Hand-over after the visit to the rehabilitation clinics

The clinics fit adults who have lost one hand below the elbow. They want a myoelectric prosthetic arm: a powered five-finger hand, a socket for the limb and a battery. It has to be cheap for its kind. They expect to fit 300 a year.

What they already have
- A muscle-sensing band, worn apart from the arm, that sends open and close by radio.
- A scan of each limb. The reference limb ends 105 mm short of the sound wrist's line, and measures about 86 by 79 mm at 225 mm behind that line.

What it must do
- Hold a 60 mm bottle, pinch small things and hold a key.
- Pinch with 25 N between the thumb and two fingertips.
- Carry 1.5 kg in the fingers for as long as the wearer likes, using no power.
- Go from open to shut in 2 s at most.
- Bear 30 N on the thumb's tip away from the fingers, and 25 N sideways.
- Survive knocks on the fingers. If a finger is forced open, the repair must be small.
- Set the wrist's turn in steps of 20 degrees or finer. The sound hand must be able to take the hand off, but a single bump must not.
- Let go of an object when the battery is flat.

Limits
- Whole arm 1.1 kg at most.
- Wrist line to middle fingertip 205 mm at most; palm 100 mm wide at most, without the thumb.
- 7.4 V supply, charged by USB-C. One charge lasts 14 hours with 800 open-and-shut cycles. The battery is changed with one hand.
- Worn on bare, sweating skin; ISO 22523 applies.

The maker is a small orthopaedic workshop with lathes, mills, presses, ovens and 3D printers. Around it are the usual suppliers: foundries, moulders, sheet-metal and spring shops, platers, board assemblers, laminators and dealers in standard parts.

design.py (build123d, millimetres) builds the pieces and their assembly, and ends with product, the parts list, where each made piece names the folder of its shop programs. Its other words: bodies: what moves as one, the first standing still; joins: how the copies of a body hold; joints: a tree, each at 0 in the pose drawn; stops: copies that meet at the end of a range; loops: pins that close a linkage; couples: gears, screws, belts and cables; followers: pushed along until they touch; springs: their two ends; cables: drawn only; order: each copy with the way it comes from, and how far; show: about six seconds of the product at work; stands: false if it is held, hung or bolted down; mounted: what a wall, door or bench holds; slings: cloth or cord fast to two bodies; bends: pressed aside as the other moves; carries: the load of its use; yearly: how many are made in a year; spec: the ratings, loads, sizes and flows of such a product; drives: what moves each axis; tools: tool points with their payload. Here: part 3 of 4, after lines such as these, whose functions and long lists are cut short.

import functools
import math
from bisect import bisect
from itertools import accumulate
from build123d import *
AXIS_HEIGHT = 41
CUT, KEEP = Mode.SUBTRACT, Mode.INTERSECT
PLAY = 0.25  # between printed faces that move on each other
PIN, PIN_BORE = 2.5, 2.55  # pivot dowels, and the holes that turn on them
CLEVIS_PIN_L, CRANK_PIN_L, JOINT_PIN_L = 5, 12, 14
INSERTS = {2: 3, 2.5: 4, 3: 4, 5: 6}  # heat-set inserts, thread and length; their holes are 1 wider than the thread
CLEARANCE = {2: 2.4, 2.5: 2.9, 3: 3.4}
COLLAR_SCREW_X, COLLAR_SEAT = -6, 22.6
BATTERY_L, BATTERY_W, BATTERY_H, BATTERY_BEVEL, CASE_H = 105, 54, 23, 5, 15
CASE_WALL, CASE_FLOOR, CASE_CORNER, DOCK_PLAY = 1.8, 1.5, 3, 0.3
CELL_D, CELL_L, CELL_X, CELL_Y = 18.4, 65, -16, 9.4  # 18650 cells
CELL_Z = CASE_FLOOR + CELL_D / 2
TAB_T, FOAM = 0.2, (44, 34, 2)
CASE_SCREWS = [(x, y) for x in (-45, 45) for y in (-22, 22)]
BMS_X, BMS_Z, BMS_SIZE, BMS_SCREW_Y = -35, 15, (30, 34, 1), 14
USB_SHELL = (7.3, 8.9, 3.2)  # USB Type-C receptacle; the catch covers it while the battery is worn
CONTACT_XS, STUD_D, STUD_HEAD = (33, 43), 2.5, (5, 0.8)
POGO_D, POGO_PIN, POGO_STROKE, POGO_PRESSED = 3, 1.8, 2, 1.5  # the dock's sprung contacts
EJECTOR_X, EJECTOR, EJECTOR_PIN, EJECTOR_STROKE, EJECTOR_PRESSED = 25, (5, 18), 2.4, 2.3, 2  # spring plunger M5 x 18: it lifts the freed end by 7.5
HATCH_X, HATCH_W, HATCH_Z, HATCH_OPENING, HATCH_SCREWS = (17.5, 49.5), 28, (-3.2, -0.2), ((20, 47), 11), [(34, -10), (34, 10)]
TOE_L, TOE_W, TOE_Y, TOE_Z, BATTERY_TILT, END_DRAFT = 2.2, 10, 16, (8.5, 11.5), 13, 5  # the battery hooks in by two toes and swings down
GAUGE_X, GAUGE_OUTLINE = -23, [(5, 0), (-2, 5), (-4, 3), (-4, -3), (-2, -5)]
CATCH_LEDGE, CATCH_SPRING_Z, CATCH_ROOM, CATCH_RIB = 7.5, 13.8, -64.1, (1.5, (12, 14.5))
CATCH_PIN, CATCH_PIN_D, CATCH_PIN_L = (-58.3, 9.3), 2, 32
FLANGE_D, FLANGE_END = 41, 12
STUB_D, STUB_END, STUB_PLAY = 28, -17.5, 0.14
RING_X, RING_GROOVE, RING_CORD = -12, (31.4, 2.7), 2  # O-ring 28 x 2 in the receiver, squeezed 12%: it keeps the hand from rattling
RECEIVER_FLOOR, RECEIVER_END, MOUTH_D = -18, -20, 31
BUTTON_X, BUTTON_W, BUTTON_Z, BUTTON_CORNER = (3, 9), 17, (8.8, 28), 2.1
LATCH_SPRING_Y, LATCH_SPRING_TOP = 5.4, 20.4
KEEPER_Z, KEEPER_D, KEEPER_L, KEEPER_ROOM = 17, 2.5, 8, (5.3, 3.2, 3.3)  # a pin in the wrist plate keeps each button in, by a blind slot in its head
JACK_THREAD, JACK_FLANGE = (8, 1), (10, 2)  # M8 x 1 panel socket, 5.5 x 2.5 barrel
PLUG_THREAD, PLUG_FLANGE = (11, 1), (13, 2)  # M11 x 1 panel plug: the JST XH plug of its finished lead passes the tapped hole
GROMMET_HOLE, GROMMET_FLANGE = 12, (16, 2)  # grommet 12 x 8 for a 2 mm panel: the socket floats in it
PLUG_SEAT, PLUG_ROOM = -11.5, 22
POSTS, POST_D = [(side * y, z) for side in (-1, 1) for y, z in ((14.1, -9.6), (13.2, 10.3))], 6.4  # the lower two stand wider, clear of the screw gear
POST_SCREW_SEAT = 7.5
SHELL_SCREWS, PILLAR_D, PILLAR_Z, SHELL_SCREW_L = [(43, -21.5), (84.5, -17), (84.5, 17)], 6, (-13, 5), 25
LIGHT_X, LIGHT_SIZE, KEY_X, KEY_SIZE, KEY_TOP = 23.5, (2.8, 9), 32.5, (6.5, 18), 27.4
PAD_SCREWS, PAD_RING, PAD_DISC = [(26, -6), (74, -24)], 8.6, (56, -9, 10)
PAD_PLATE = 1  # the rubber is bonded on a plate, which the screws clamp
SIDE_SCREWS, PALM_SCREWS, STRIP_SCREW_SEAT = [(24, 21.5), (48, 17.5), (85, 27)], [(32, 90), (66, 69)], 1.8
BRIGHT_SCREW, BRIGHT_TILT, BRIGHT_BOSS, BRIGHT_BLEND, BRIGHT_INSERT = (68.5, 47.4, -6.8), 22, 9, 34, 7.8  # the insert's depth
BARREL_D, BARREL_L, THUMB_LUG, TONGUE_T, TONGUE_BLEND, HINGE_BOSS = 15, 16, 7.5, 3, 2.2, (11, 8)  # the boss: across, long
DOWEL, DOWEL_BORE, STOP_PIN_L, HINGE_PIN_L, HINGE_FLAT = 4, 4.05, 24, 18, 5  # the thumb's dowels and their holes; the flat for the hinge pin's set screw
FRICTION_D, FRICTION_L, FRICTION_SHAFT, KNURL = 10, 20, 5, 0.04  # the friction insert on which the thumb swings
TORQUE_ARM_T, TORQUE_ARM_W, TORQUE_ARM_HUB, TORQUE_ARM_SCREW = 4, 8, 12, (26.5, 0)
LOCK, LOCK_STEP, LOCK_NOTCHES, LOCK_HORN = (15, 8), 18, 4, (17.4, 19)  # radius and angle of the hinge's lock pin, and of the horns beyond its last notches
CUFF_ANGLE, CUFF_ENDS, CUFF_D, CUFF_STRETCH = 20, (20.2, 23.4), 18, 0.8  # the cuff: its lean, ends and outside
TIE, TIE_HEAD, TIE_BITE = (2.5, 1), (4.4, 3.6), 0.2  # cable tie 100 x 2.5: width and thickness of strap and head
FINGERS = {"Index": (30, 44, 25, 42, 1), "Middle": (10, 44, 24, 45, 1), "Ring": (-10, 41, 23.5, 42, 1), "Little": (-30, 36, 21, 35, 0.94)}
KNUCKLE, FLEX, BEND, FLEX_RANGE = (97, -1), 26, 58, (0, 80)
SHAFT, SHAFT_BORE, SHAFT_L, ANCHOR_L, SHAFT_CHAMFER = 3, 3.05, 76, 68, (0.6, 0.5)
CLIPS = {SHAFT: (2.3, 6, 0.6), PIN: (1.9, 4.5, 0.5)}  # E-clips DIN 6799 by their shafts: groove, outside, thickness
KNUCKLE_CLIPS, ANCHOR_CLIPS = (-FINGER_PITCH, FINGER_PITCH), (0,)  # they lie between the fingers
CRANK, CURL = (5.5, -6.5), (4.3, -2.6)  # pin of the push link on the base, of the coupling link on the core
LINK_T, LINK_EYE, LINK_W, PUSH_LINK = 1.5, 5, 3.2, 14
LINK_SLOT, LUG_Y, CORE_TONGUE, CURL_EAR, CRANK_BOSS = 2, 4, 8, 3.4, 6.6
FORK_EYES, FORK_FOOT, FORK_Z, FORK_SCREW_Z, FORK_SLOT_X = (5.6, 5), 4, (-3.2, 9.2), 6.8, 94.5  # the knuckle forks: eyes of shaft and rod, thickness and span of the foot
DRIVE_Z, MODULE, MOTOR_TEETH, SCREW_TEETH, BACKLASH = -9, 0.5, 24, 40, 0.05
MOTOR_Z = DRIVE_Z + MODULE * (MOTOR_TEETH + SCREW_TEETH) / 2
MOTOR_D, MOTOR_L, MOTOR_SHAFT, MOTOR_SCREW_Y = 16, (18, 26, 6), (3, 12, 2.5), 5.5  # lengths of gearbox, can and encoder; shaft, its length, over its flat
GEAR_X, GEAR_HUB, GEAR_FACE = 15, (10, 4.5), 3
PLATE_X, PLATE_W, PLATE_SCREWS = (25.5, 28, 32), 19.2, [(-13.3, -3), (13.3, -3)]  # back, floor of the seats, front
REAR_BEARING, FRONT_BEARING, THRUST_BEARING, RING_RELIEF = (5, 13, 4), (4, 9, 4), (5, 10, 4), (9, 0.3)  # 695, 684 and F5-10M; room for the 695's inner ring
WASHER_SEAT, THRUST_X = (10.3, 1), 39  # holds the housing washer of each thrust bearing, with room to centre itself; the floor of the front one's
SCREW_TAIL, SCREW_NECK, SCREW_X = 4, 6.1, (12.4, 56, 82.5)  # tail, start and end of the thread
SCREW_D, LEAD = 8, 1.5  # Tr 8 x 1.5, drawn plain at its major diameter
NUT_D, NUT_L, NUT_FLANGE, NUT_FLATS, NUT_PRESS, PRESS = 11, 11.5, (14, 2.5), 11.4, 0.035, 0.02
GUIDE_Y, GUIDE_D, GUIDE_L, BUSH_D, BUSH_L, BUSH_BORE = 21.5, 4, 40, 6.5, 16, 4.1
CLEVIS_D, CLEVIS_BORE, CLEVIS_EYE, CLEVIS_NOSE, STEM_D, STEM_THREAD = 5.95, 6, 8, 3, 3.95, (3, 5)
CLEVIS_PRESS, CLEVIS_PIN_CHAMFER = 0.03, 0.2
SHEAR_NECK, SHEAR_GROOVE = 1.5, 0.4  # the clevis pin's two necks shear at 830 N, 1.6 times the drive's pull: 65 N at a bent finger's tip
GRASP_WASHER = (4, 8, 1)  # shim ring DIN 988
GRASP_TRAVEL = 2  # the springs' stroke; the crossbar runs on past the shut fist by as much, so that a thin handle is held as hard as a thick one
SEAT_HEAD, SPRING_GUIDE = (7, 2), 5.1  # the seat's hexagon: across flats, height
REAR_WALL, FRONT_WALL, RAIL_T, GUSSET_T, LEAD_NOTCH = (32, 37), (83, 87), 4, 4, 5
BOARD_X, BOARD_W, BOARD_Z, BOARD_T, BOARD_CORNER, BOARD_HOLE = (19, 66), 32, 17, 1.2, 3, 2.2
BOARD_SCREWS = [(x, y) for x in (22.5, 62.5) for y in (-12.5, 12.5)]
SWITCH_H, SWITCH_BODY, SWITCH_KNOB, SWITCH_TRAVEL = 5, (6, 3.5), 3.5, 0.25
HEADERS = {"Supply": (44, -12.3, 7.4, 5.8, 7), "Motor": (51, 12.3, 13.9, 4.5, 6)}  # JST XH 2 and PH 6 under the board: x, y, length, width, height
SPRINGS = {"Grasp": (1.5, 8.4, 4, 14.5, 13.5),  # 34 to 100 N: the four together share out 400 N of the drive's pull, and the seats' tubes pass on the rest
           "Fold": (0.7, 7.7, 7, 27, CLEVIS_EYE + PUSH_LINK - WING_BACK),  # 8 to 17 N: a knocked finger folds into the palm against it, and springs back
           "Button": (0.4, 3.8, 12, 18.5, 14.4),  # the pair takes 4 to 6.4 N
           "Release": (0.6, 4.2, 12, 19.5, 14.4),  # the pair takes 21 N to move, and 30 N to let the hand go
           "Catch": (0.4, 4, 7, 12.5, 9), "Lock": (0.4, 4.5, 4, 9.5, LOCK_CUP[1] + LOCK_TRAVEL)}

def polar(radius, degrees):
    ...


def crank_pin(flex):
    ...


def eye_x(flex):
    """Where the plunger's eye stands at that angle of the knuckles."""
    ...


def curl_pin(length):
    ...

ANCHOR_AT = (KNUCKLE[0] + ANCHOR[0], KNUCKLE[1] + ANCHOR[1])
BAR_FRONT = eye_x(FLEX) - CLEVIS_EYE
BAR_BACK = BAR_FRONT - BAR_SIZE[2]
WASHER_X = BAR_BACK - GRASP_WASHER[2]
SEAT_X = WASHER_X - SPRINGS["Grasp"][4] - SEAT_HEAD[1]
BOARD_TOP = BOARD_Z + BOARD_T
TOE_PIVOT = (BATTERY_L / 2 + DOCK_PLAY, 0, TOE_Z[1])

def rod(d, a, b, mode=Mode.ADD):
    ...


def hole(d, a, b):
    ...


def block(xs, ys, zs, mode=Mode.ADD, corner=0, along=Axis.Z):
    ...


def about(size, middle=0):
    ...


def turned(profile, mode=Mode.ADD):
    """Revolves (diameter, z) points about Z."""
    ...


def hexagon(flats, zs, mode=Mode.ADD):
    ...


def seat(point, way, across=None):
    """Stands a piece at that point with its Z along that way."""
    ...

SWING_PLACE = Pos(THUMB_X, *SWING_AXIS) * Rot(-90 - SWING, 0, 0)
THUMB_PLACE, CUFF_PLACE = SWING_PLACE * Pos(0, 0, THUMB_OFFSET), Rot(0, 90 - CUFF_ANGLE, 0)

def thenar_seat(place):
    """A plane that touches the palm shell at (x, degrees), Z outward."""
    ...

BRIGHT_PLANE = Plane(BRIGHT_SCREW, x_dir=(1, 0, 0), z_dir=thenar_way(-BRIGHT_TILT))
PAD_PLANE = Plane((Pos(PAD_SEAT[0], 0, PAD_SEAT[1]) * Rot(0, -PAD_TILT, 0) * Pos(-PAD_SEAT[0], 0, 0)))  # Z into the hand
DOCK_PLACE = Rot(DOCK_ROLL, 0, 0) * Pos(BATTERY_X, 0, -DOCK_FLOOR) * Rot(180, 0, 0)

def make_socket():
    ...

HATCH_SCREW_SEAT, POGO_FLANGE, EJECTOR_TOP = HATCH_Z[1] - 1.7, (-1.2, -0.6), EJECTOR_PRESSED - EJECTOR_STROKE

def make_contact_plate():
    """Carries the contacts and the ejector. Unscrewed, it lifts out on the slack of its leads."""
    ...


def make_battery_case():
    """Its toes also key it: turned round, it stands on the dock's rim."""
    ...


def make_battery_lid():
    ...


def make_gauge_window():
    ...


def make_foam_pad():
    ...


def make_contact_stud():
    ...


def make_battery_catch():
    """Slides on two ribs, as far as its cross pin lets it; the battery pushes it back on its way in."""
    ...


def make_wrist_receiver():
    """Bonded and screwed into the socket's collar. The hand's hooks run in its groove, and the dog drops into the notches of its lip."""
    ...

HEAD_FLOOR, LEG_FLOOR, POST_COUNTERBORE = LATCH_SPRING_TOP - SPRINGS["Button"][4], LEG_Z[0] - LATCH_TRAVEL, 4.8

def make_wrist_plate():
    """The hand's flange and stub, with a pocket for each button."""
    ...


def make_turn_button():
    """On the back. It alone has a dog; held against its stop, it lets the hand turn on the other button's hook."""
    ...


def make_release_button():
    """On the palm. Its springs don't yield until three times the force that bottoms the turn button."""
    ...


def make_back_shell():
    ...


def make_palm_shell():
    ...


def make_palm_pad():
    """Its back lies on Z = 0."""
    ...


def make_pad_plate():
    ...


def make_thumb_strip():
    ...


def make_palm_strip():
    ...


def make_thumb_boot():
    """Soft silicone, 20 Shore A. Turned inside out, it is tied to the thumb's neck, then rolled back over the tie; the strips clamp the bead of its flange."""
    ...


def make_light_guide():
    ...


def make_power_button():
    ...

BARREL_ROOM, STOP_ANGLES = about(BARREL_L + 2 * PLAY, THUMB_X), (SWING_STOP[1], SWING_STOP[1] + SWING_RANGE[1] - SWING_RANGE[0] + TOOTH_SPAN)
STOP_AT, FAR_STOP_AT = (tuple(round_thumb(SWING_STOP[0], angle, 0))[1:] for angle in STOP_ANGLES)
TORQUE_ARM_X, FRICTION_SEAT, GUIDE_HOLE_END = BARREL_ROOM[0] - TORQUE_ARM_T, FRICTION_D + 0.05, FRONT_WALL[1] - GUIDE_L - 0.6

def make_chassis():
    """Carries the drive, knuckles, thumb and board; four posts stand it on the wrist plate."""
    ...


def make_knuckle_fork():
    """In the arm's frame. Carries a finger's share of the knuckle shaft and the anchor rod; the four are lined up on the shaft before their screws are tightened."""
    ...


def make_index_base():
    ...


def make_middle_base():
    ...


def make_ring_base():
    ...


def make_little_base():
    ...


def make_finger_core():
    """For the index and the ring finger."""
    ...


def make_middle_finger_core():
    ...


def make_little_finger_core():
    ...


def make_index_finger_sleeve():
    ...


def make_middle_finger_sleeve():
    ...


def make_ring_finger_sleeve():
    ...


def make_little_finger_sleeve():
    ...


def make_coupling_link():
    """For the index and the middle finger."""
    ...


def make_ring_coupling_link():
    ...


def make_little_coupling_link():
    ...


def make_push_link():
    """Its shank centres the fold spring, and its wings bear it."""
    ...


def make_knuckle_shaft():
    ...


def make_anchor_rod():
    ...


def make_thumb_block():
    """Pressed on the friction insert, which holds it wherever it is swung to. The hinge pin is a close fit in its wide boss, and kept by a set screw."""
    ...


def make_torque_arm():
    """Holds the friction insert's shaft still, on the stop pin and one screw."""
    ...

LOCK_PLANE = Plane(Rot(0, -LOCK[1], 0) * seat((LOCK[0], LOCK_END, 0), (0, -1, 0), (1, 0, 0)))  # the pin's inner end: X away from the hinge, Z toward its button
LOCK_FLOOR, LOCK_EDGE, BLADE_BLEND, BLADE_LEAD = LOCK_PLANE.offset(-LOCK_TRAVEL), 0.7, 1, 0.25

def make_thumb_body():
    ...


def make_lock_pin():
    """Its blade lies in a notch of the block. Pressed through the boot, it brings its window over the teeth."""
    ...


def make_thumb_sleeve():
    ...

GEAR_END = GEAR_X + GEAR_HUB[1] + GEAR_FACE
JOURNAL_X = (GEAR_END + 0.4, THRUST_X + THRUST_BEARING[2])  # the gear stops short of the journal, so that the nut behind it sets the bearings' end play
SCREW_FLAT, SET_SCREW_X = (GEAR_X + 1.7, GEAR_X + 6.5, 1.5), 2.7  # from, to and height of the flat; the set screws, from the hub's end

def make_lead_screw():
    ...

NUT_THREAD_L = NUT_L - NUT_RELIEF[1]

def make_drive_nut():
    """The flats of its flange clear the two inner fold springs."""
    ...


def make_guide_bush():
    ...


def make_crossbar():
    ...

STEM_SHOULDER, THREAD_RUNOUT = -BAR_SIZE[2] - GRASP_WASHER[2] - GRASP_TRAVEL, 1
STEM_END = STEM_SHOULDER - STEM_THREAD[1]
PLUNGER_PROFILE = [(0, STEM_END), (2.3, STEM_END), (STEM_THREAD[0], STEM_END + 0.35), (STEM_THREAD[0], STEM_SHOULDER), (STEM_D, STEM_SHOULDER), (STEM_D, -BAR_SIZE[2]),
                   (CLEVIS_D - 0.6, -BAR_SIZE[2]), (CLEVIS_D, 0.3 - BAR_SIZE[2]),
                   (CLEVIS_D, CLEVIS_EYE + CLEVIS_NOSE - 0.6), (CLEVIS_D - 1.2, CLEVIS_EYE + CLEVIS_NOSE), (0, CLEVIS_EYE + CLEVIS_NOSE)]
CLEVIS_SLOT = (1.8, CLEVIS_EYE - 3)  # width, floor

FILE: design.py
def make_grasp_plunger():
    """Pulled through its spring, so that a finger that meets the object stays while the others close; pushed, it slides back through the crossbar."""
    with BuildPart() as plunger:
        turned(PLUNGER_PROFILE)
        block(about(CLEVIS_SLOT[0]), about(2 * CLEVIS_D), (CLEVIS_SLOT[1], 20), CUT)
        hole(PIN - CLEVIS_PRESS, (-CLEVIS_D, 0, CLEVIS_EYE), (CLEVIS_D, 0, CLEVIS_EYE))
    return plunger.part


SHEAR_PLANES = [about(SHEAR_GROOVE, side * (CLEVIS_SLOT[0] + LINK_T) / 4) for side in (-1, 1)]


def make_clevis_pin():
    """The finger's shear pin, pressed into both cheeks of the plunger and sunk below them."""
    half = CLEVIS_PIN_L / 2
    with BuildPart() as pin:
        rod(PIN, (0, 0, -half), (0, 0, half))
        chamfer(pin.edges().group_by(Axis.Z)[0], CLEVIS_PIN_CHAMFER)
        for low, high in SHEAR_PLANES:
            turned([(SHEAR_NECK, low), (PIN, low), (PIN, high), (SHEAR_NECK, high)], CUT)
    return pin.part


SEAT_TOP = SEAT_HEAD[1] + SPRINGS["Grasp"][4] - GRASP_TRAVEL
SEAT_BORES = [(2.5, 0), (STEM_THREAD[0], SEAT_TOP - STEM_THREAD[1] - 1.5), (3.2, SEAT_TOP - THREAD_RUNOUT - 0.5)]  # tapping size, thread and its relief, each from that height up


def make_spring_seat():
    """Screwed against the plunger's shoulder with thread lock. Its tube meets the crossbar before the spring goes solid."""
    with BuildPart() as spring_seat:
        hexagon(SEAT_HEAD[0], (0, SEAT_HEAD[1]))
        rod(SPRING_GUIDE, (0, 0, 0), (0, 0, SEAT_TOP))
        for d, start in SEAT_BORES:
            hole(d, (0, 0, start), (0, 0, SEAT_TOP))
    return spring_seat.part


def coil(name):
    wire, outside, *_, fitted = SPRINGS[name]
    with BuildPart() as spring:
        turned([(outside - 2 * wire, 0), (outside, 0), (outside, fitted), (outside - 2 * wire, fitted)])
    return spring.part


def make_grasp_spring():
    return coil("Grasp")


def make_fold_spring():
    return coil("Fold")


def make_button_spring():
    return coil("Button")


def make_release_spring():
    return coil("Release")


def make_catch_spring():
    return coil("Catch")


def make_lock_spring():
    return coil("Lock")


def gear_profile(teeth):
    tip = MODULE * (teeth + 2)
    return [(GEAR_HUB[0] - 0.6, 0), (GEAR_HUB[0], 0.3), GEAR_HUB, (tip, GEAR_HUB[1]), (tip, GEAR_HUB[1] + GEAR_FACE)]

def spur_gear(bore, teeth):
    """Involute teeth, 20 degrees, with a set screw in the hub."""
    pitch, involute = MODULE * teeth / 2, lambda a: math.tan(a) - a
    base, root, tip = pitch * math.cos(math.radians(20)), pitch - 1.25 * MODULE, pitch + MODULE
    half = lambda r: math.degrees((math.pi * MODULE / 2 - BACKLASH) / (2 * pitch) + involute(math.radians(20)) - involute(math.acos(min(base / r, 1))))
    profile = gear_profile(teeth)
    with BuildPart() as gear:
        turned([(bore, 0), *profile, (bore, profile[-1][1])])
        with BuildSketch(Plane.XY.offset(GEAR_HUB[1])):
            with BuildLine(mode=Mode.PRIVATE) as gap:
                flanks = [[polar(r, side * (180 / teeth - half(r))) for r in (root, pitch, tip + 0.1)] for side in (-1, 1)]
                for flank in flanks:
                    ThreePointArc(*flank)
                for end in (0, -1):
                    Line(flanks[0][end], flanks[1][end])
            with PolarLocations(0, teeth, 180 / teeth):
                add(Face(gap.wire()))
        extrude(amount=GEAR_FACE, dir=(0, 0, 1), mode=CUT)
        hole(2.5, (0, 0, SET_SCREW_X), (GEAR_HUB[0], 0, SET_SCREW_X))
    return gear.part


def make_motor_gear():
    return spur_gear(MOTOR_SHAFT[0], MOTOR_TEETH)


def make_screw_gear():
    return spur_gear(SCREW_TAIL, SCREW_TEETH)


PLATE_HOLES = [(REAR_BEARING[0] + 0.6, 0, DRIVE_Z), (7.2, 0, MOTOR_Z), *[(CLEARANCE[2], side * MOTOR_SCREW_Y, MOTOR_Z) for side in (-1, 1)], *[(CLEARANCE[2.5], *at) for at in PLATE_SCREWS]]
PLATE_SEATS = [(REAR_BEARING[1], 0, DRIVE_Z), (MOTOR_D, 0, MOTOR_Z)]


def gear_plate_outline(corner=1.7):
    with BuildSketch() as outline:
        with Locations((0, (DRIVE_Z + MOTOR_Z + 1) / 2)):
            SlotCenterToCenter(MOTOR_Z - DRIVE_Z - 1, PLATE_W, rotation=90)
        with Locations((0, PLATE_SCREWS[0][1])):
            SlotCenterToCenter(2 * PLATE_SCREWS[1][0], 6)
        if corner:
            fillet([v for v in outline.vertices() if abs(abs(v.X) - PLATE_W / 2) < 1e-6 and abs(v.Y - PLATE_SCREWS[0][1]) < 3.1], corner)
    return outline.sketch


def make_gear_plate():
    """Seats the motor and the rear bearing at the gears' centre distance; the rear thrust bearing lies in its back."""
    back, floor, front = PLATE_X
    with BuildPart() as plate:
        extrude(gear_plate_outline(), front - back)
        for d, x, y in PLATE_HOLES:
            hole(d, (x, y, 0), (x, y, front - back))
        for d, x, y in PLATE_SEATS:
            hole(d, (x, y, floor - back), (x, y, front - back))
        hole(WASHER_SEAT[0], (0, DRIVE_Z, 0), (0, DRIVE_Z, WASHER_SEAT[1]))
        hole(RING_RELIEF[0], (0, DRIVE_Z, floor - back - RING_RELIEF[1]), (0, DRIVE_Z, front - back))
    return plate.part


def make_hand_board():
    with BuildPart() as board:
        block(BOARD_X, about(BOARD_W), (0, BOARD_T), corner=BOARD_CORNER)
        for x, y in BOARD_SCREWS:
            hole(BOARD_HOLE, (x, y, 0), (x, y, BOARD_T))
    return board.part


# ---------------------------------------------------------------- bought parts

def dowel(d, length):
    with BuildPart() as pin:
        turned([(0, 0), (0.8 * d, 0), (d, 0.1 * d), (d, length - 0.1 * d), (0.8 * d, length), (0, length)])
    return pin.part


def screw(standard, d, length):
    """Cap, button, pan, countersunk and set screws; the head bears on Z = 0."""
    shank = [(0, -length), (0.76 * d, -length), (d, 0.12 * d - length)]
    head = {"ISO4762": [(d, 0), (1.4 * d + 1, 0), (1.4 * d + 1, 0.9 * d), (1.25 * d + 1, d), (0, d)],
            "ISO7380": [(d, 0), (1.89 * d, 0), (1.89 * d, 0.08 * d), (1.7 * d, 0.25 * d), (1.3 * d, 0.44 * d), (0.8 * d, 0.55 * d), (0, 0.55 * d)],
            "ISO7045": [(d, 0), (2 * d, 0), (2 * d, 0.36 * d), (1.7 * d, 0.62 * d), (1.2 * d, 0.8 * d), (0, 0.8 * d)],
            "ISO10642": [(d, -0.62 * d), (2.24 * d, 0), (0, 0)], "ISO4026": [(d, 0), (0, 0)]}[standard]
    with BuildPart() as part:
        turned(shank + head)
        if standard == "ISO7045":
            for sizes in ((0.25 * d, 1.05 * d), (1.05 * d, 0.25 * d)):
                block(about(sizes[0]), about(sizes[1]), (0.3 * d, d), CUT)
        else:
            hexagon({"ISO4762": 0.8, "ISO4026": 0.52}.get(standard, 0.63) * d, (head[-1][1] - 0.42 * d, head[-1][1]), CUT)
    return part.part


def hex_nut(d, flats, height):
    with BuildPart() as nut:
        hexagon(flats, (0, height))
        hole(d, (0, 0, 0), (0, 0, height))
    return nut.part


def e_clip(shaft):
    groove, outside, thickness = CLIPS[shaft]
    with BuildPart() as clip:
        turned([(groove, 0), (outside, 0), (outside, thickness), (groove, thickness)])
        block((0, outside), about(0.85 * groove), (0, thickness), CUT)
    return clip.part


def ring(bore, outside, height):
    with BuildPart() as part:
        turned([(bore, 0), (outside, 0), (outside, height), (bore, height)])
    return part.part


def bearing_rings(bore, outside, width):
    race = bore + 0.325 * (outside - bore)
    with BuildPart() as outer:
        shield, rim = race + 0.1, outside - 0.3 * (outside - bore)
        turned([(shield, 0.3), (rim, 0.3), (rim, 0), (outside, 0), (outside, width), (rim, width), (rim, width - 0.3), (shield, width - 0.3)])
    return ring(bore, race, width), outer.part


def thrust_washers():
    """The shaft washer with the caged balls, and the housing washer."""
    bore, outside, width = THRUST_BEARING
    return ring(bore, outside - 0.2, width - 1.2), ring(bore + 0.2, outside, -1.2)


def make_o_ring():
    with BuildPart() as o_ring:
        Torus((STUB_D + RING_CORD) / 2, RING_CORD / 2)
    return o_ring.part


def make_gearmotor():
    """Its face lies on Z = 0 and its shaft points to +Z."""
    box, can, encoder = accumulate(MOTOR_L)
    with BuildPart() as motor:
        turned([(MOTOR_SHAFT[0] + 0.1, 1), (7, 1), (7, 0), (MOTOR_D - 0.05, 0), (MOTOR_D - 0.05, -box), (MOTOR_D - 0.6, -box), (MOTOR_D - 0.6, -can), (MOTOR_D - 1.6, -can),
                (MOTOR_D - 1.6, -encoder), (0, -encoder), (0, -6), (MOTOR_SHAFT[0] + 0.1, -6)])
        for side in (-1, 1):
            hole(2, (side * MOTOR_SCREW_Y, 0, 0), (side * MOTOR_SCREW_Y, 0, -3.5))
    return motor.part


def make_gearmotor_shaft():
    d, length, flat = MOTOR_SHAFT
    with BuildPart() as shaft:
        turned([(0, -5.8), (d, -5.8), (d, length - 0.3), (d - 0.6, length), (0, length)])
        block((flat - d / 2, d), about(d), (3, length), CUT)
    return shaft.part


def make_friction_housing():
    """Knurled where it is pressed into the thumb block, drawn plain over the knurl."""
    with BuildPart() as housing:
        turned([(FRICTION_SHAFT + 0.1, 0), (FRICTION_D + KNURL, 0), (FRICTION_D + KNURL, BARREL_L - 0.5), (FRICTION_D, BARREL_L), (FRICTION_D, FRICTION_L - 0.5), (FRICTION_D - 1, FRICTION_L),
                (0, FRICTION_L), (0, BARREL_L), (FRICTION_SHAFT + 0.1, BARREL_L)])
    return housing.part


def make_friction_shaft():
    end = -PLAY - TORQUE_ARM_T
    with BuildPart() as shaft:
        turned([(0, end), (FRICTION_SHAFT - 0.6, end), (FRICTION_SHAFT + KNURL, end + 0.4), (FRICTION_SHAFT + KNURL, BARREL_L - 0.1), (0, BARREL_L - 0.1)])
    return shaft.part


def make_cuff_tie():
    """Drawn tight and cut off; its head lies on the thumb's back."""
    bore, (width, thickness) = CUFF_D - 2 * TIE_BITE, TIE
    with BuildPart() as tie:
        rod(bore + 2 * thickness, (0, 0, -width / 2), (0, 0, width / 2))
        block((-bore / 2 - TIE_HEAD[1], 0), about(TIE_HEAD[0]), (-width / 2 - 0.4, TIE_HEAD[0] - width / 2 - 0.4), corner=1)
        hole(bore, (0, 0, -TIE_HEAD[0]), (0, 0, TIE_HEAD[0]))
    return tie.part


def make_grommet():
    """The panel's face lies on Z = 0."""
    (outside, flange), panel = GROMMET_FLANGE, RECEIVER_FLOOR - RECEIVER_END
    with BuildPart() as grommet:
        for low in (0, -panel - flange):
            rod(outside, (0, 0, low), (0, 0, low + flange))
        fillet(grommet.edges(), 0.4 * flange)
        rod(GROMMET_HOLE, (0, 0, -panel), (0, 0, 0))
        hole(JACK_THREAD[0], (0, 0, -panel - flange), (0, 0, flange))
    return grommet.part


def panel_connector(barrel):
    """The flange bears on Z = 0; two solder tags stand behind the thread."""
    (thread, _), (flange, high) = (PLUG_THREAD, PLUG_FLANGE) if barrel else (JACK_THREAD, JACK_FLANGE)
    front = [(5.5, high), (5.5, high + 9), (0, high + 9)] if barrel else [(5.6, high), (5.6, -7.5), (0, -7.5)]
    with BuildPart() as connector:
        turned([(0, -9), (6.5, -9), (6.5, -8), (thread, -8), (thread, 0), (flange, 0), (flange, high), *front])
        if barrel:
            hexagon(flange, (0, high))
        for side in (-1, 1):
            block(about(2), about(0.4, side * 1.6), (-12, -9))
    return connector.part


def make_cell():
    with BuildPart() as cell:
        turned([(0, 0), (CELL_D - 0.8, 0), (CELL_D, 0.5), (CELL_D, CELL_L - 1.7), (CELL_D - 0.8, CELL_L - 1.2), (6.6, CELL_L - 1.2), (6.6, CELL_L), (0, CELL_L)])
    return cell.part


def nickel_strip(ys, zs):
    with BuildPart() as strip:
        block((0, TAB_T), ys, zs)
    return strip.part


def make_protection_board():
    with BuildPart() as board:
        block(about(BMS_SIZE[0]), about(BMS_SIZE[1]), (0, BMS_SIZE[2]), corner=2)
        for x, y, length, width, high in ((-4, -5, 5, 6, 1.5), (-4, 5, 5, 6, 1.5), (4, 7, 3, 3, 1.1), (GAUGE_X - BMS_X, 0, 2, 3, 1.2)):
            block(about(length, x), about(width, y), (BMS_SIZE[2], BMS_SIZE[2] + high))
        mouth, (depth, across, height) = 0.3 - BATTERY_L / 2 - BMS_X, USB_SHELL
        block((mouth, mouth + depth), about(across), (BMS_SIZE[2], BMS_SIZE[2] + height), corner=1.3, along=Axis.X)
        block((mouth, mouth + 6.2), about(across - 0.56), about(height - 0.64, BMS_SIZE[2] + height / 2), CUT, corner=1.1, along=Axis.X)
        for side in (-1, 1):
            hole(2.2, (0, side * BMS_SCREW_Y, 0), (0, side * BMS_SCREW_Y, BMS_SIZE[2]))
    return board.part


def make_contact_barrel():
    low, high = POGO_FLANGE
    with BuildPart() as barrel:
        turned([(0, -8.5), (1.6, -8.5), (1.6, -6.5), (POGO_D, -6.5), (POGO_D, low), (POGO_D + 1, low), (POGO_D + 1, high), (POGO_PIN + 0.1, high), (POGO_PIN + 0.1, -5), (0, -5)])
    return barrel.part


def sprung_pin(d, length):
    """The round-ended pin of a contact or a spring plunger; its tip lies on Z = 0."""
    with BuildPart() as pin:
        rod(d, (0, 0, -length), (0, 0, 0))
        fillet(pin.edges().group_by(Axis.Z)[-1], 0.42 * d)
    return pin.part


def make_ejector_body():
    d, length = EJECTOR
    with BuildPart() as body:
        rod(d, (0, 0, -length), (0, 0, 0))
        chamfer(body.edges().filter_by(GeomType.CIRCLE), 0.1 * d)
        hole(EJECTOR_PIN + 0.1, (0, 0, 0), (0, 0, -0.7 * length))
        block(about(d), about(0.8), (-length, 0.9 - length), CUT)
    return body.part


def make_switch_body():
    width, high = SWITCH_BODY
    with BuildPart() as switch:
        block(about(width), about(width), (0, high))
        for y in (-2.25, 2.25):
            block(about(9), about(0.7, y), (0, 0.3))
        hole(SWITCH_KNOB + 0.1, (0, 0, high - 0.8 - SWITCH_TRAVEL), (0, 0, high))
    return switch.part


def make_switch_knob():
    with BuildPart() as knob:
        rod(SWITCH_KNOB, (0, 0, SWITCH_BODY[1] - 0.8), (0, 0, SWITCH_H))
    return knob.part


def header(name):
    _, _, length, width, high = HEADERS[name]
    with BuildPart() as shroud:
        block(about(length), about(width), (0, high))
        block(about(length - 1.4), about(width - 1.4), (1.5, high), CUT)
        block(about(2), (0, width), (2.5, high), CUT)  # keyway
    return shroud.part


def plug(name):
    _, _, length, width, high = HEADERS[name]
    with BuildPart() as housing:
        block(about(length - 1.4), about(width - 1.36), (1.5, high))
        block(about(1.8), (0, width / 2), (2.6, high))
        block(about(length), about(width), (high, high + 2))
    return housing.part


# ---------------------------------------------------------------- places

ARM = Pos(0, 0, AXIS_HEIGHT) * Rot(90, 0, 0)
X, Y, Z = Vector(1, 0, 0), Vector(0, 1, 0), Vector(0, 0, 1)
DOCK, THUMB = ARM * DOCK_PLACE, ARM * THUMB_PLACE
MOTOR_TURN = 90 + 180 / MOTOR_TEETH


def forward(x, y=0, z=0):
    """A turned piece with its Z toward the fingers."""
    return ARM * seat((x, y, z), X, Y)


def backward(x, y=0, z=0):
    return ARM * seat((x, y, z), -X, Y)


SCREW_AXIS, MOTOR_AXIS = forward(0, 0, DRIVE_Z) * Rot(0, 0, -90), forward(0, 0, MOTOR_Z) * Rot(0, 0, MOTOR_TURN)


def across(at, length, y=0):
    """A pin through (x, z), centred on y."""
    return seat((at[0], y - length / 2, at[1]), Y, X)


def knuckle(name):
    return ARM * Pos(KNUCKLE[0], FINGERS[name][0], KNUCKLE[1]) * Rot(0, FLEX, 0)


def outer_segment(name):
    return knuckle(name) * Pos(FINGERS[name][1], 0, 0) * Rot(0, BEND, 0)


def link_place(name, a, b):
    return ARM * seat((a[0], FINGERS[name][0] - LINK_T / 2, a[1]), Y, (b[0] - a[0], 0, b[1] - a[1]))


def coupling_place(name):
    return link_place(name, ANCHOR_AT, curl_pin(FINGERS[name][1]))


if __name__ == "__main__":
    curl_pivot, crank_pivot, joint_pin = (dowel(PIN, length) for length in (CORE_TONGUE, CRANK_PIN_L, JOINT_PIN_L))
    clevis_pin, fold_spring, grasp_washer, knuckle_fork = make_clevis_pin(), make_fold_spring(), ring(*GRASP_WASHER), make_knuckle_fork()
    insert_2, insert_25, insert_3, insert_5 = (ring(d, d + 1, -length) for d, length in INSERTS.items())
    screw_2, cap_screw, case_screw = screw("ISO7045", 2, 4), screw("ISO4762", 2.5, 8), screw("ISO7045", 2, 12)
    shell_screw, set_screw = screw("ISO4762", 2.5, SHELL_SCREW_L), screw("ISO4026", 2.5, 3)
    rear_inner, rear_outer = bearing_rings(*REAR_BEARING)
    front_inner, front_outer = bearing_rings(*FRONT_BEARING)
    shaft_washer, housing_washer = thrust_washers()
    core, coupling, push_link, plunger = make_finger_core(), make_coupling_link(), make_push_link(), make_grasp_plunger()
    grasp_spring, spring_seat, knuckle_clip, motor_screw = make_grasp_spring(), make_spring_seat(), e_clip(SHAFT), screw("ISO7045", 2, 5)
    button_spring, release_spring, keeper, collar_screw = make_button_spring(), make_release_spring(), dowel(KEEPER_D, KEEPER_L), screw("ISO7380", 3, 5)
    bush, guide_rod = make_guide_bush(), dowel(GUIDE_D, GUIDE_L)
    cell, stud, contact, contact_pin = make_cell(), make_contact_stud(), make_contact_barrel(), sprung_pin(POGO_PIN, 4)
    cell_tab, plate_screw = nickel_strip(about(6), (-3, 7)), screw("ISO4762", 2.5, 10)
    ys, sides = [y for y, *_ in FINGERS.values()], (-1, 1)
    strip_seats = [ARM * thenar_seat(place).location for place in SIDE_SCREWS + PALM_SCREWS]
    bright_seat, pad = ARM * BRIGHT_PLANE.location, ARM * PAD_PLANE.location
    friction, jack_seat = ARM * SWING_PLACE * seat((-BARREL_L / 2, 0, 0), X), RECEIVER_FLOOR + GROMMET_FLANGE[1]
    sockets = {name: ARM * seat((x, y, BOARD_Z), -Z, X) for name, (x, y, *_) in HEADERS.items()}
    assembly = Compound(children=[
        ARM * make_socket(),  # Socket-1
        forward(0) * make_wrist_receiver(),  # Wrist receiver-1
        *[ARM * seat((COLLAR_SCREW_X, side * COLLAR_SEAT, 0), Y * side) * collar_screw for side in sides],  # Collar screw
        forward(RING_X) * make_o_ring(),  # Wrist O-ring-1
        forward(RECEIVER_FLOOR) * make_grommet(),  # Socket grommet-1
        forward(jack_seat) * panel_connector(False),  # Wrist power socket-1
        backward(RECEIVER_END - GROMMET_FLANGE[1]) * hex_nut(JACK_THREAD[0], *JACK_FLANGE),  # Socket nut-1
        *[DOCK * Pos(x, y, HATCH_Z[0]) * insert_2 for x, y in HATCH_SCREWS],  # Dock insert
        DOCK * make_contact_plate(),  # Contact plate-1
        *[DOCK * Pos(x, y, HATCH_SCREW_SEAT) * screw_2 for x, y in HATCH_SCREWS],  # Contact plate screw
        *[DOCK * Pos(x, 0, 0) * contact for x in CONTACT_XS],  # Dock contact
        *[DOCK * Pos(x, 0, 0) * contact_pin for x in CONTACT_XS],  # Dock contact pin
        DOCK * Pos(EJECTOR_X, 0, HATCH_Z[1]) * insert_5,  # Ejector insert-1
        DOCK * Pos(EJECTOR_X, 0, EJECTOR_TOP) * make_ejector_body(),  # Ejector-1
        DOCK * Pos(EJECTOR_X, 0, 0) * sprung_pin(EJECTOR_PIN, 4.5),  # Ejector pin-1
        DOCK * make_battery_catch(),  # Battery catch-1
        DOCK * seat((CATCH_ROOM - 1, 0, CATCH_SPRING_Z), X) * make_catch_spring(),  # Catch spring-1
        DOCK * across(CATCH_PIN, CATCH_PIN_L) * dowel(CATCH_PIN_D, CATCH_PIN_L),  # Catch pin-1
        DOCK * make_battery_case(),  # Battery case-1
        DOCK * make_battery_lid(),  # Battery lid-1
        DOCK * make_gauge_window(),  # Gauge window-1
        DOCK * Pos(CELL_X + CELL_L / 2, 0, BATTERY_H - CASE_WALL - FOAM[2]) * make_foam_pad(),  # Foam pad-1
        DOCK * seat((CELL_X, -CELL_Y, CELL_Z), X) * cell,  # Cell-1
        DOCK * seat((CELL_X + CELL_L, CELL_Y, CELL_Z), -X) * cell,  # Cell-2
        DOCK * Pos(CELL_X + CELL_L, 0, CELL_Z) * nickel_strip(about(2 * CELL_Y + 6), about(6)),  # Cell link-1
        *[DOCK * Pos(CELL_X - TAB_T, side * CELL_Y, CELL_Z) * cell_tab for side in sides],  # Cell tab
        DOCK * Pos(BMS_X, 0, BMS_Z) * make_protection_board(),  # Protection board-1
        *[DOCK * Pos(BMS_X, side * BMS_SCREW_Y, BMS_Z) * insert_2 for side in sides],  # Case insert
        *[DOCK * Pos(BMS_X, side * BMS_SCREW_Y, BMS_Z + BMS_SIZE[2]) * screw_2 for side in sides],  # Protection board screw
        *[DOCK * Pos(x, 0, 0) * stud for x in CONTACT_XS],  # Contact stud
        *[DOCK * seat((x, y, CASE_H - 1), -Z) * insert_2 for x, y in CASE_SCREWS],  # Lid insert
        *[DOCK * seat((x, y, CASE_H - 10), -Z) * case_screw for x, y in CASE_SCREWS],  # Case screw
        forward(0) * make_wrist_plate(),  # Wrist plate-1
        backward(PLUG_SEAT) * panel_connector(True),  # Wrist power plug-1
        ARM * make_turn_button(),  # Turn button-1
        *[ARM * Pos(sum(BUTTON_X) / 2, side * LATCH_SPRING_Y, HEAD_FLOOR) * button_spring for side in sides],  # Button spring
        ARM * Rot(180, 0, 0) * make_release_button(),  # Release button-1
        *[ARM * Rot(180, 0, 0) * Pos(sum(BUTTON_X) / 2, side * LATCH_SPRING_Y, HEAD_FLOOR) * release_spring for side in sides],  # Release spring
        *[forward(sum(BUTTON_X) / 2, 0, side * KEEPER_Z) * keeper for side in (1, -1)],  # Button pin
        *[backward(POST_SCREW_SEAT, y, z) * cap_screw for y, z in POSTS],  # Wrist screw
        ARM * make_chassis(),  # Chassis-1
        *[backward(FLANGE_END, y, z) * insert_25 for y, z in POSTS],  # Post insert
        *[backward(REAR_WALL[0], y, z) * insert_25 for y, z in PLATE_SCREWS],  # Wall insert
        *[ARM * Pos(x, y, BOARD_Z) * insert_2 for x, y in BOARD_SCREWS],  # Board insert
        *[forward(FRONT_WALL[1], y, FORK_SCREW_Z) * insert_25 for y in ys],  # Fork insert
        *[ARM * Pos(0, y, 0) * knuckle_fork for y in ys],  # Knuckle fork
        *[forward(FRONT_WALL[1] + FORK_FOOT, y, FORK_SCREW_Z) * cap_screw for y in ys],  # Fork screw
        forward(PLATE_X[0]) * make_gear_plate(),  # Gear plate-1
        *[backward(PLATE_X[0], y, z) * plate_screw for y, z in PLATE_SCREWS],  # Gear plate screw
        backward(PLATE_X[1], 0, MOTOR_Z) * make_gearmotor(),  # Gearmotor-1
        MOTOR_AXIS * seat((0, 0, PLATE_X[1]), -Z, X) * make_gearmotor_shaft(),  # Gearmotor shaft-1
        *[backward(PLATE_X[0], side * MOTOR_SCREW_Y, MOTOR_Z) * motor_screw for side in sides],  # Motor screw
        MOTOR_AXIS * Pos(0, 0, GEAR_X) * make_motor_gear(),  # Motor gear-1
        SCREW_AXIS * Pos(0, 0, GEAR_X) * make_screw_gear(),  # Screw gear-1
        MOTOR_AXIS * seat((MOTOR_SHAFT[2] - MOTOR_SHAFT[0] / 2 + 3, 0, GEAR_X + SET_SCREW_X), X) * set_screw,  # Gear set screw-1
        SCREW_AXIS * seat((SCREW_FLAT[2] + 3, 0, GEAR_X + SET_SCREW_X), X) * set_screw,  # Gear set screw-2
        SCREW_AXIS * make_lead_screw(),  # Lead screw-1
        SCREW_AXIS * Pos(0, 0, GEAR_X - 2) * hex_nut(SCREW_TAIL, 7, 2),  # Bearing nut-1
        forward(PLATE_X[1], 0, DRIVE_Z) * rear_inner,  # Rear bearing inner ring-1
        forward(PLATE_X[1], 0, DRIVE_Z) * rear_outer,  # Rear bearing outer ring-1
        *[place * shaft_washer for place in (forward(GEAR_END, 0, DRIVE_Z), backward(JOURNAL_X[1], 0, DRIVE_Z))],  # Thrust bearing shaft washer
        *[place * housing_washer for place in (forward(PLATE_X[0] + WASHER_SEAT[1], 0, DRIVE_Z), backward(THRUST_X, 0, DRIVE_Z))],  # Thrust bearing housing washer
        forward(FRONT_WALL[0], 0, DRIVE_Z) * front_inner,  # Front bearing inner ring-1
        forward(FRONT_WALL[0], 0, DRIVE_Z) * front_outer,  # Front bearing outer ring-1
        forward(BAR_BACK, 0, DRIVE_Z) * make_crossbar(),  # Crossbar-1
        forward(BAR_FRONT + NUT_FLANGE[1] - NUT_L, 0, DRIVE_Z) * make_drive_nut(),  # Drive nut-1
        *[forward(BAR_FRONT - BUSH_L, side * GUIDE_Y, DRIVE_Z) * bush for side in sides],  # Guide bush
        *[forward(FRONT_WALL[1] - GUIDE_L, side * GUIDE_Y, DRIVE_Z) * guide_rod for side in sides],  # Guide rod
        *[forward(BAR_FRONT, y, DRIVE_Z) * plunger for y in ys],  # Grasp plunger
        *[forward(BAR_FRONT, y, DRIVE_Z) * fold_spring for y in ys],  # Fold spring
        *[forward(WASHER_X, y, DRIVE_Z) * grasp_washer for y in ys],  # Grasp washer
        *[forward(SEAT_X + SEAT_HEAD[1], y, DRIVE_Z) * grasp_spring for y in ys],  # Grasp spring
        *[forward(SEAT_X, y, DRIVE_Z) * spring_seat for y in ys],  # Spring seat
        *[ARM * across((eye_x(FLEX), DRIVE_Z), 0, y) * clevis_pin for y in ys],  # Clevis pin
        *[link_place(name, (eye_x(FLEX), DRIVE_Z), crank_pin(FLEX)) * push_link for name in FINGERS],  # Push link
        *[knuckle(name) * across(CRANK, CRANK_PIN_L) * crank_pivot for name in FINGERS],  # Crank pin
        ARM * across(KNUCKLE, 0) * make_knuckle_shaft(),  # Knuckle shaft-1
        *[ARM * across(KNUCKLE, CLIPS[SHAFT][2], y) * Rot(0, 0, 90) * knuckle_clip for y in KNUCKLE_CLIPS],  # Knuckle clip
        ARM * across(ANCHOR_AT, 0) * make_anchor_rod(),  # Anchor rod-1
        *[ARM * across(ANCHOR_AT, CLIPS[PIN][2], y) * Rot(0, 0, 90) * e_clip(PIN) for y in ANCHOR_CLIPS],  # Anchor clip
        knuckle("Index") * make_index_base(),  # Index base-1
        knuckle("Middle") * make_middle_base(),  # Middle base-1
        knuckle("Ring") * make_ring_base(),  # Ring base-1
        knuckle("Little") * make_little_base(),  # Little base-1
        *[outer_segment(name) * core for name in ("Index", "Ring")],  # Finger core
        outer_segment("Middle") * make_middle_finger_core(),  # Middle finger core-1
        outer_segment("Little") * make_little_finger_core(),  # Little finger core-1
        *[outer_segment(name) * across((0, 0), JOINT_PIN_L) * joint_pin for name in FINGERS],  # Middle joint pin
        *[outer_segment(name) * across(CURL, CORE_TONGUE) * curl_pivot for name in FINGERS],  # Curl pin
        *[coupling_place(name) * coupling for name in ("Index", "Middle")],  # Coupling link
        coupling_place("Ring") * make_ring_coupling_link(),  # Ring coupling link-1
        coupling_place("Little") * make_little_coupling_link(),  # Little coupling link-1
        knuckle("Index") * make_index_finger_sleeve(),  # Index finger sleeve-1
        knuckle("Middle") * make_middle_finger_sleeve(),  # Middle finger sleeve-1
        knuckle("Ring") * make_ring_finger_sleeve(),  # Ring finger sleeve-1
        knuckle("Little") * make_little_finger_sleeve(),  # Little finger sleeve-1
        ARM * SWING_PLACE * make_thumb_block(),  # Thumb block-1
        friction * make_friction_housing(),  # Friction insert housing-1
        friction * make_friction_shaft(),  # Friction insert shaft-1
        forward(TORQUE_ARM_X) * make_torque_arm(),  # Torque arm-1
        backward(BARREL_ROOM[0], *TORQUE_ARM_SCREW) * insert_3,  # Saddle insert-1
        backward(TORQUE_ARM_X, *TORQUE_ARM_SCREW) * screw("ISO4762", 3, 8),  # Torque arm screw-1
        forward(TORQUE_ARM_X, *STOP_AT) * dowel(DOWEL, STOP_PIN_L),  # Swing stop pin-1
        THUMB * make_thumb_body(),  # Thumb body-1
        THUMB * make_thumb_sleeve(),  # Thumb sleeve-1
        THUMB * across((0, 0), HINGE_PIN_L) * dowel(DOWEL, HINGE_PIN_L),  # Hinge pin-1
        THUMB * seat((-HINGE_FLAT, 0, 0), -X) * set_screw,  # Hinge set screw-1
        THUMB * LOCK_PLANE.location * make_lock_pin(),  # Lock pin-1
        THUMB * LOCK_FLOOR.location * make_lock_spring(),  # Lock spring-1
        ARM * Pos(0, 0, BOARD_Z) * make_hand_board(),  # Hand board-1
        *[ARM * Pos(x, y, BOARD_TOP) * screw_2 for x, y in BOARD_SCREWS],  # Board screw
        ARM * Pos(KEY_X, 0, BOARD_TOP) * make_switch_body(),  # Power switch-1
        ARM * Pos(KEY_X, 0, BOARD_TOP) * make_switch_knob(),  # Power switch knob-1
        ARM * make_power_button(),  # Power button-1
        sockets["Supply"] * header("Supply"),  # Supply header-1
        sockets["Supply"] * plug("Supply"),  # Supply plug-1
        sockets["Motor"] * header("Motor"),  # Motor header-1
        sockets["Motor"] * plug("Motor"),  # Motor plug-1
        ARM * make_back_shell(),  # Back shell-1
        ARM * make_light_guide(),  # Light guide-1
        *[ARM * seat((x, y, PILLAR_Z[1]), -Z) * insert_25 for x, y in SHELL_SCREWS],  # Shell insert
        ARM * make_palm_shell(),  # Palm shell-1
        *[ARM * seat((x, y, PILLAR_Z[1] + INSERTS[2.5] - SHELL_SCREW_L), -Z) * shell_screw for x, y in SHELL_SCREWS],  # Shell screw
        pad * Pos(0, 0, -PAD_PLATE) * make_pad_plate(),  # Pad plate-1
        pad * Pos(0, 0, -PAD_PLATE) * make_palm_pad(),  # Palm pad-1
        *[pad * seat((x, y, 0), -Z) * insert_2 for x, y in PAD_SCREWS],  # Pad insert
        *[pad * seat((x, y, -PAD_PLATE), -Z) * screw_2 for x, y in PAD_SCREWS],  # Pad screw
        ARM * make_thumb_boot(),  # Thumb boot-1
        THUMB * CUFF_PLACE * Pos(0, 0, sum(CUFF_ENDS) / 2) * make_cuff_tie(),  # Cuff tie-1
        ARM * make_thumb_strip(),  # Thumb strip-1
        ARM * make_palm_strip(),  # Palm strip-1
        *[place * Pos(0, 0, -0.2) * insert_2 for place in strip_seats],  # Strip insert

        *[place * Pos(0, 0, STRIP_SCREW_SEAT) * screw_2 for place in strip_seats],  # Strip screw
        bright_seat * Pos(0, 0, -BRIGHT_INSERT) * insert_3,  # Side insert-1
        bright_seat * screw("ISO10642", 3, 12),  # Side screw-1
    ])


# ---------------------------------------------------------------- the product

def made(names, material, finish):
    return {name: {"folder": name.lower().replace(" ", "_"), "material": material, "finish": finish} for name in names}


def bought(names, what, **facts):
    return {name: {"bought": what, **facts} for name in names}


def hardened_dowels(names, d, length):
    return bought(names, f"hardened dowel pin {d} m6 x {length}, martensitic stainless steel C1, ISO 8734", material="stainless steel 420", finish="stainless steel")


def thread(male, d, pitch, a, b):
    return {"male": male, "d": d, "pitch": pitch, "from": list(a), "to": list(b)}


def spot(x, y, z, place=ARM):
    return list((place * Pos(x, y, z)).position)


def way(x, y, z, place=ARM):
    return list(((place * Pos(x, y, z)).position - place.position))


def copies(name, count):
    return [f"{name}-{k + 1}" for k in range(count)]


BLACK, GREY = "#1d1e20 plastic", "#67717c rubber"
GEARMOTOR = "planetary gear motor 16 mm, 7.4 V, 29:1, 400 rpm, 0.11 N m rated, 0.3 N m and 2.4 A at stall, with magnetic encoder and suppression capacitors"
FRICTION_INSERT = f"torque hinge insert {FRICTION_D} x {FRICTION_L}, friction 3 N m both ways, never under 2.4 N m, stainless, knurled housing and knurled {FRICTION_SHAFT} mm shaft"
SPRING_PLUNGER = "spring plunger M5 x 18, pin, slot, stainless steel, 5 to 18 N, with locking patch"
SPRING_CONTACT = f"spring-loaded contact pin {POGO_D} x 10, stroke {POGO_STROKE}, 1.5 N, solder cup, 5 A"
TACTILE_SWITCH = "sealed tactile switch 6 x 6 x 5, surface mount, IP67, 3.5 N"
pieces = {
    **made(["Socket"], "PA12", "#141516 paint"),
    **made(["Back shell", "Palm shell", "Thumb strip", "Palm strip", "Chassis", "Thumb body", "Battery case", "Battery lid", "Contact plate", *[f"{name} base" for name in FINGERS],
            "Finger core", "Middle finger core", "Little finger core"], "PA12", BLACK),
    **made(["Battery catch"], "PA12", "#c4c6c8 paint"),
    **made(["Power button"], "resin", "#9aa3a5 plastic"),
    **made(["Light guide"], "resin", "#3fe07a plastic"),
    **made(["Gauge window"], "resin", "#e6e9ec plastic"),
    **made([*[f"{name} finger sleeve" for name in FINGERS], "Thumb sleeve"], "silicone", GREY),
    **made(["Thumb boot"], "silicone", "#1b1c1e rubber"),
    **made(["Palm pad"], "silicone", "#2a3038 rubber"),
    **made(["Foam pad"], "foam", "black foam"),
    **made(["Wrist plate", "Wrist receiver"], "aluminium 6061-T6", "hard anodised aluminium"),
    **made(["Gear plate", "Torque arm", "Knuckle fork", "Spring seat"], "aluminium 6061-T6", "aluminium"),
    **made(["Crossbar"], "aluminium 7075-T6", "aluminium"),
    **made(["Turn button", "Release button"], "aluminium 7075-T6", "nickel"),
    **made(["Thumb block"], "aluminium 7075-T6", "hard anodised aluminium"),
    **made(["Pad plate"], "aluminium 5052-H32", "black anodised aluminium"),
    **made(["Lead screw", "Grasp plunger", "Motor gear", "Lock pin"], "stainless steel 303", "stainless steel"),
    **made(["Knuckle shaft", "Anchor rod"], "stainless steel 420", "stainless steel"),
    **made(["Drive nut", "Guide bush"], "phosphor bronze", "bronze"),
    **made(["Screw gear", "Clevis pin"], "brass C360", "brass"),
    **made(["Contact stud"], "phosphor bronze", "gold"),
    **made(["Push link", "Coupling link", "Ring coupling link", "Little coupling link"], "stainless spring steel 301", "stainless steel"),
    **made(["Grasp spring", "Fold spring", "Button spring", "Release spring", "Catch spring", "Lock spring"], "stainless spring steel 301", "stainless steel"),
    **made(["Hand board"], "FR4", "green plastic"),
    **bought(["Gearmotor"], GEARMOTOR, material="steel", finish="zinc steel", grams=44,
             threads=[thread(False, 2, 0.4, (side * MOTOR_SCREW_Y, 0, 0), (side * MOTOR_SCREW_Y, 0, -3.5)) for side in (-1, 1)]),
    **bought(["Gearmotor shaft"], GEARMOTOR, material="steel C45", finish="steel", grams=1),
    **bought(["Rear bearing inner ring", "Rear bearing outer ring"], "BEARING 695"),
    **bought(["Thrust bearing shaft washer", "Thrust bearing housing washer"], "thrust ball bearing F5-10M, 5 x 10 x 4", material="bearing steel 100Cr6", finish="hardened steel"),
    **bought(["Front bearing inner ring", "Front bearing outer ring"], "BEARING 684"),
    **bought(["Friction insert housing"], FRICTION_INSERT, material="stainless steel 303", finish="stainless steel", grams=8),
    **bought(["Friction insert shaft"], FRICTION_INSERT, material="stainless steel 420", finish="stainless steel", grams=3),
    **bought(["Ejector"], SPRING_PLUNGER, material="stainless steel 303", finish="stainless steel", grams=1.7, threads=[thread(True, EJECTOR[0], 0.8, (0, 0, -EJECTOR[1]), (0, 0, 0))]),
    **bought(["Ejector pin"], SPRING_PLUNGER, material="stainless steel 420", finish="stainless steel", grams=0.2),
    **bought(["Socket grommet"], "rubber grommet for a 12 mm hole, 12 x 8, 2 mm panel", material="rubber", finish="black rubber", grams=0.95, flexible=True),
    **bought(["Cuff tie"], "cable tie 100 x 2.5, nylon, 80 N", material="PA6", finish="black plastic", flexible=True),
    **bought(["Socket nut"], "panel nut M8 x 1, 10 across flats, 2 thick, with thread lock", material="brass", finish="nickel", threads=[thread(False, *JACK_THREAD, (0, 0, 0), (0, 0, JACK_FLANGE[1]))]),
    **bought(["Wrist power socket"], "DC barrel socket 5.5 x 2.5, panel, insulated M8 x 1 body, 24 V 5 A", material="PA6", finish="black plastic", grams=2.5,
             threads=[thread(True, *JACK_THREAD, (0, 0, 0), (0, 0, -8))]),
    **bought(["Wrist power plug"], "DC barrel plug 5.5 x 2.5, panel, insulated M11 x 1 body with hexagon flange, 24 V 5 A, with thread lock", material="brass", finish="nickel", grams=5,
             threads=[thread(True, *PLUG_THREAD, (0, 0, 0), (0, 0, -8))]),
    **bought(["Dock contact"], SPRING_CONTACT, material="brass", finish="gold", grams=0.25),
    **bought(["Dock contact pin"], SPRING_CONTACT, material="brass", finish="gold", grams=0.07),
    **bought(["Cell"], "CELL 18650 lithium-ion 3.7 V 2.6 Ah", material="steel", finish="blue plastic", grams=45),
    **bought(["Cell link", "Cell tab"], "nickel strip 6 x 0.2", material="nickel", finish="nickel"),
    **bought(["Protection board"], "2S protection board 7.4 V 5 A with USB-C charger, thermistor, balancer and charge light", material="FR4", finish="green plastic", grams=4),
    **bought(["Power switch"], TACTILE_SWITCH, material="pa6", finish="black plastic", grams=0.25),
    **bought(["Power switch knob"], TACTILE_SWITCH, material="pom", finish="grey plastic", grams=0.03),
    **bought(["Supply header"], "JST XH header, 2 pins, 3 A", material="PA6", finish="white plastic"),
    **bought(["Supply plug"], "JST XH plug, 2 pins, 3 A", material="PA6", finish="white plastic"),
    **bought(["Motor header"], "JST PH header, 6 pins, 2 A", material="PA6", finish="white plastic"),
    **bought(["Motor plug"], "JST PH plug, 6 pins, 2 A", material="PA6", finish="white plastic"),
    **bought(["Wrist O-ring"], f"ORING {STUB_D}x{RING_CORD}"),  # NBR, 70 Shore A, greased
    **bought(["Guide rod"], f"hardened and ground stainless steel shaft {GUIDE_D} h6 x {GUIDE_L}", material="stainless steel 420", finish="stainless steel"),
    **bought(["Catch pin"], f"hardened and ground stainless steel shaft {CATCH_PIN_D} h6 x {CATCH_PIN_L}", material="stainless steel 420", finish="stainless steel"),
    **bought(["Grasp washer"], "shim ring 4 x 8 x 1, DIN 988, stainless steel A2", material="stainless steel 304", finish="stainless steel"),
    **hardened_dowels(["Curl pin"], PIN, CORE_TONGUE),
    **hardened_dowels(["Crank pin"], PIN, CRANK_PIN_L),
    **hardened_dowels(["Middle joint pin"], PIN, JOINT_PIN_L),
    **hardened_dowels(["Hinge pin"], DOWEL, HINGE_PIN_L),
    **hardened_dowels(["Swing stop pin"], DOWEL, STOP_PIN_L),
    **hardened_dowels(["Button pin"], KEEPER_D, KEEPER_L),
    **bought(["Knuckle clip"], f"DIN6799 {CLIPS[SHAFT][0]}", finish="stainless steel"),
    **bought(["Anchor clip"], f"DIN6799 {CLIPS[PIN][0]}", finish="stainless steel"),
    **bought(["Case insert", "Lid insert", "Board insert", "Pad insert", "Strip insert", "Dock insert"], "INSERT M2x3"),
    **bought(["Post insert", "Wall insert", "Fork insert", "Shell insert"], "INSERT M2.5x4"),
    **bought(["Side insert", "Saddle insert"], "INSERT M3x4"),
    **bought(["Ejector insert"], "INSERT M5x6"),
    **bought(["Protection board screw", "Board screw", "Pad screw", "Strip screw", "Contact plate screw"], "ISO7045 M2x4", finish="stainless steel"),
    **bought(["Motor screw"], "ISO7045 M2x5 thread lock", finish="stainless steel"),
    **bought(["Case screw"], "ISO7045 M2x12", finish="stainless steel"),
    **bought(["Wrist screw", "Fork screw"], "ISO4762 M2.5x8 thread lock", finish="stainless steel"),
    **bought(["Gear plate screw"], "ISO4762 M2.5x10 thread lock"),
    **bought(["Shell screw"], f"ISO4762 M2.5x{SHELL_SCREW_L}"),
    **bought(["Gear set screw", "Hinge set screw"], "ISO4026 M2.5x3 thread lock"),
    **bought(["Collar screw"], "ISO7380 M3x5 thread lock", finish="stainless steel"),
    **bought(["Side screw"], "ISO10642 M3x12", finish="stainless steel"),
    **bought(["Torque arm screw"], "ISO4762 M3x8 thread lock", finish="stainless steel"),
    **bought(["Bearing nut"], "ISO4035 M4 thread lock"),
}

pieces["Lead screw"]["threads"] = [thread(True, SCREW_D, LEAD, (0, 0, SCREW_X[1]), (0, 0, SCREW_X[2])), thread(True, SCREW_TAIL, 0.7, (0, 0, SCREW_X[0]), (0, 0, GEAR_X + 0.6))]
pieces["Drive nut"]["threads"] = [thread(False, SCREW_D, LEAD, (0, 0, 0), (0, 0, NUT_THREAD_L))]
pieces["Grasp plunger"]["threads"] = [thread(True, STEM_THREAD[0], 0.5, (0, 0, STEM_END), (0, 0, STEM_SHOULDER - THREAD_RUNOUT))]
pieces["Spring seat"]["threads"] = [thread(False, STEM_THREAD[0], 0.5, (0, 0, SEAT_BORES[1][1]), (0, 0, SEAT_BORES[2][1]))]

AHEAD, BEHIND, THUMBWARD, OUTWARD, UP, DOWN = way(1, 0, 0), way(-1, 0, 0), way(0, 1, 0), way(0, -1, 0), way(0, 0, 1), way(0, 0, -1)
DOCK_UP, DOCK_DOWN = way(0, 0, 1, DOCK), way(0, 0, -1, DOCK)
PAD, BATTERY_OUT = ARM * PAD_PLANE.location, way(-math.cos(math.radians(BATTERY_TILT)), 0, math.sin(math.radians(BATTERY_TILT)), DOCK)
TOE_HINGE = {"at": spot(*TOE_PIVOT, DOCK), "axis": way(0, 1, 0, DOCK), "angle": BATTERY_TILT}
CORES = ["Finger core-1", "Middle finger core-1", "Finger core-2", "Little finger core-1"]
COUPLINGS = ["Coupling link-1", "Coupling link-2", "Ring coupling link-1", "Little coupling link-1"]
BUTTONS = {"turn button": (1, "Turn button-1", "Button spring"), "release button": (-1, "Release button-1", "Release spring")}  # side, copy, springs
# The dock's sprung pins: the copy, where it stands, its stroke, how far the battery presses it in, and what does
DOCK_PINS = {"plus contact": ("Dock contact pin-1", CONTACT_XS[0], POGO_STROKE, POGO_PRESSED, "Contact stud-1"), "minus contact": ("Dock contact pin-2", CONTACT_XS[1], POGO_STROKE, POGO_PRESSED, "Contact stud-2"),
             "ejector": ("Ejector pin-1", EJECTOR_X, EJECTOR_STROKE, EJECTOR_PRESSED, "Battery case-1")}


def put(names, way_in=None, travel=30, **more):
    return {"put": [names] if isinstance(names, str) else names, **({"from": way_in, "travel": travel} if way_in else {}), **more}


def group(name, *steps_in):
    return {"group": name, "steps": list(steps_in)}


def hinge(name, on, moves, at, axis, **more):
    return {"name": name, "type": "hinge", "on": on, "moves": moves, "at": at, "axis": axis, **more}


def slide(name, on, moves, at, axis, travel, **more):
    return {"name": name, "type": "slide", "on": on, "moves": moves, "at": at, "axis": axis, "range": list(travel), **more}


def stop(joint, at, *pair):
    return {"joint": joint, "at": at, "between": list(pair)}


def each(names, other, how):
    return [[name, other, how] for name in names]


def lock_spot(y):
    x, z = polar(*LOCK)
    return spot(x, y, z, THUMB)


def cable(d, finish, body, place, *points):
    """Points of (x, y, z); the first and the last also give the way that the cable runs there."""
    runs = [points[0][3:], *(Vector(b[:3]) - Vector(a[:3]) for a, b in zip(points, points[2:])), points[-1][3:]]
    return {"d": d, "finish": finish, "through": [[body, spot(*p[:3], place), way(*Vector(run).normalized(), place)] for p, run in zip(points, runs)]}
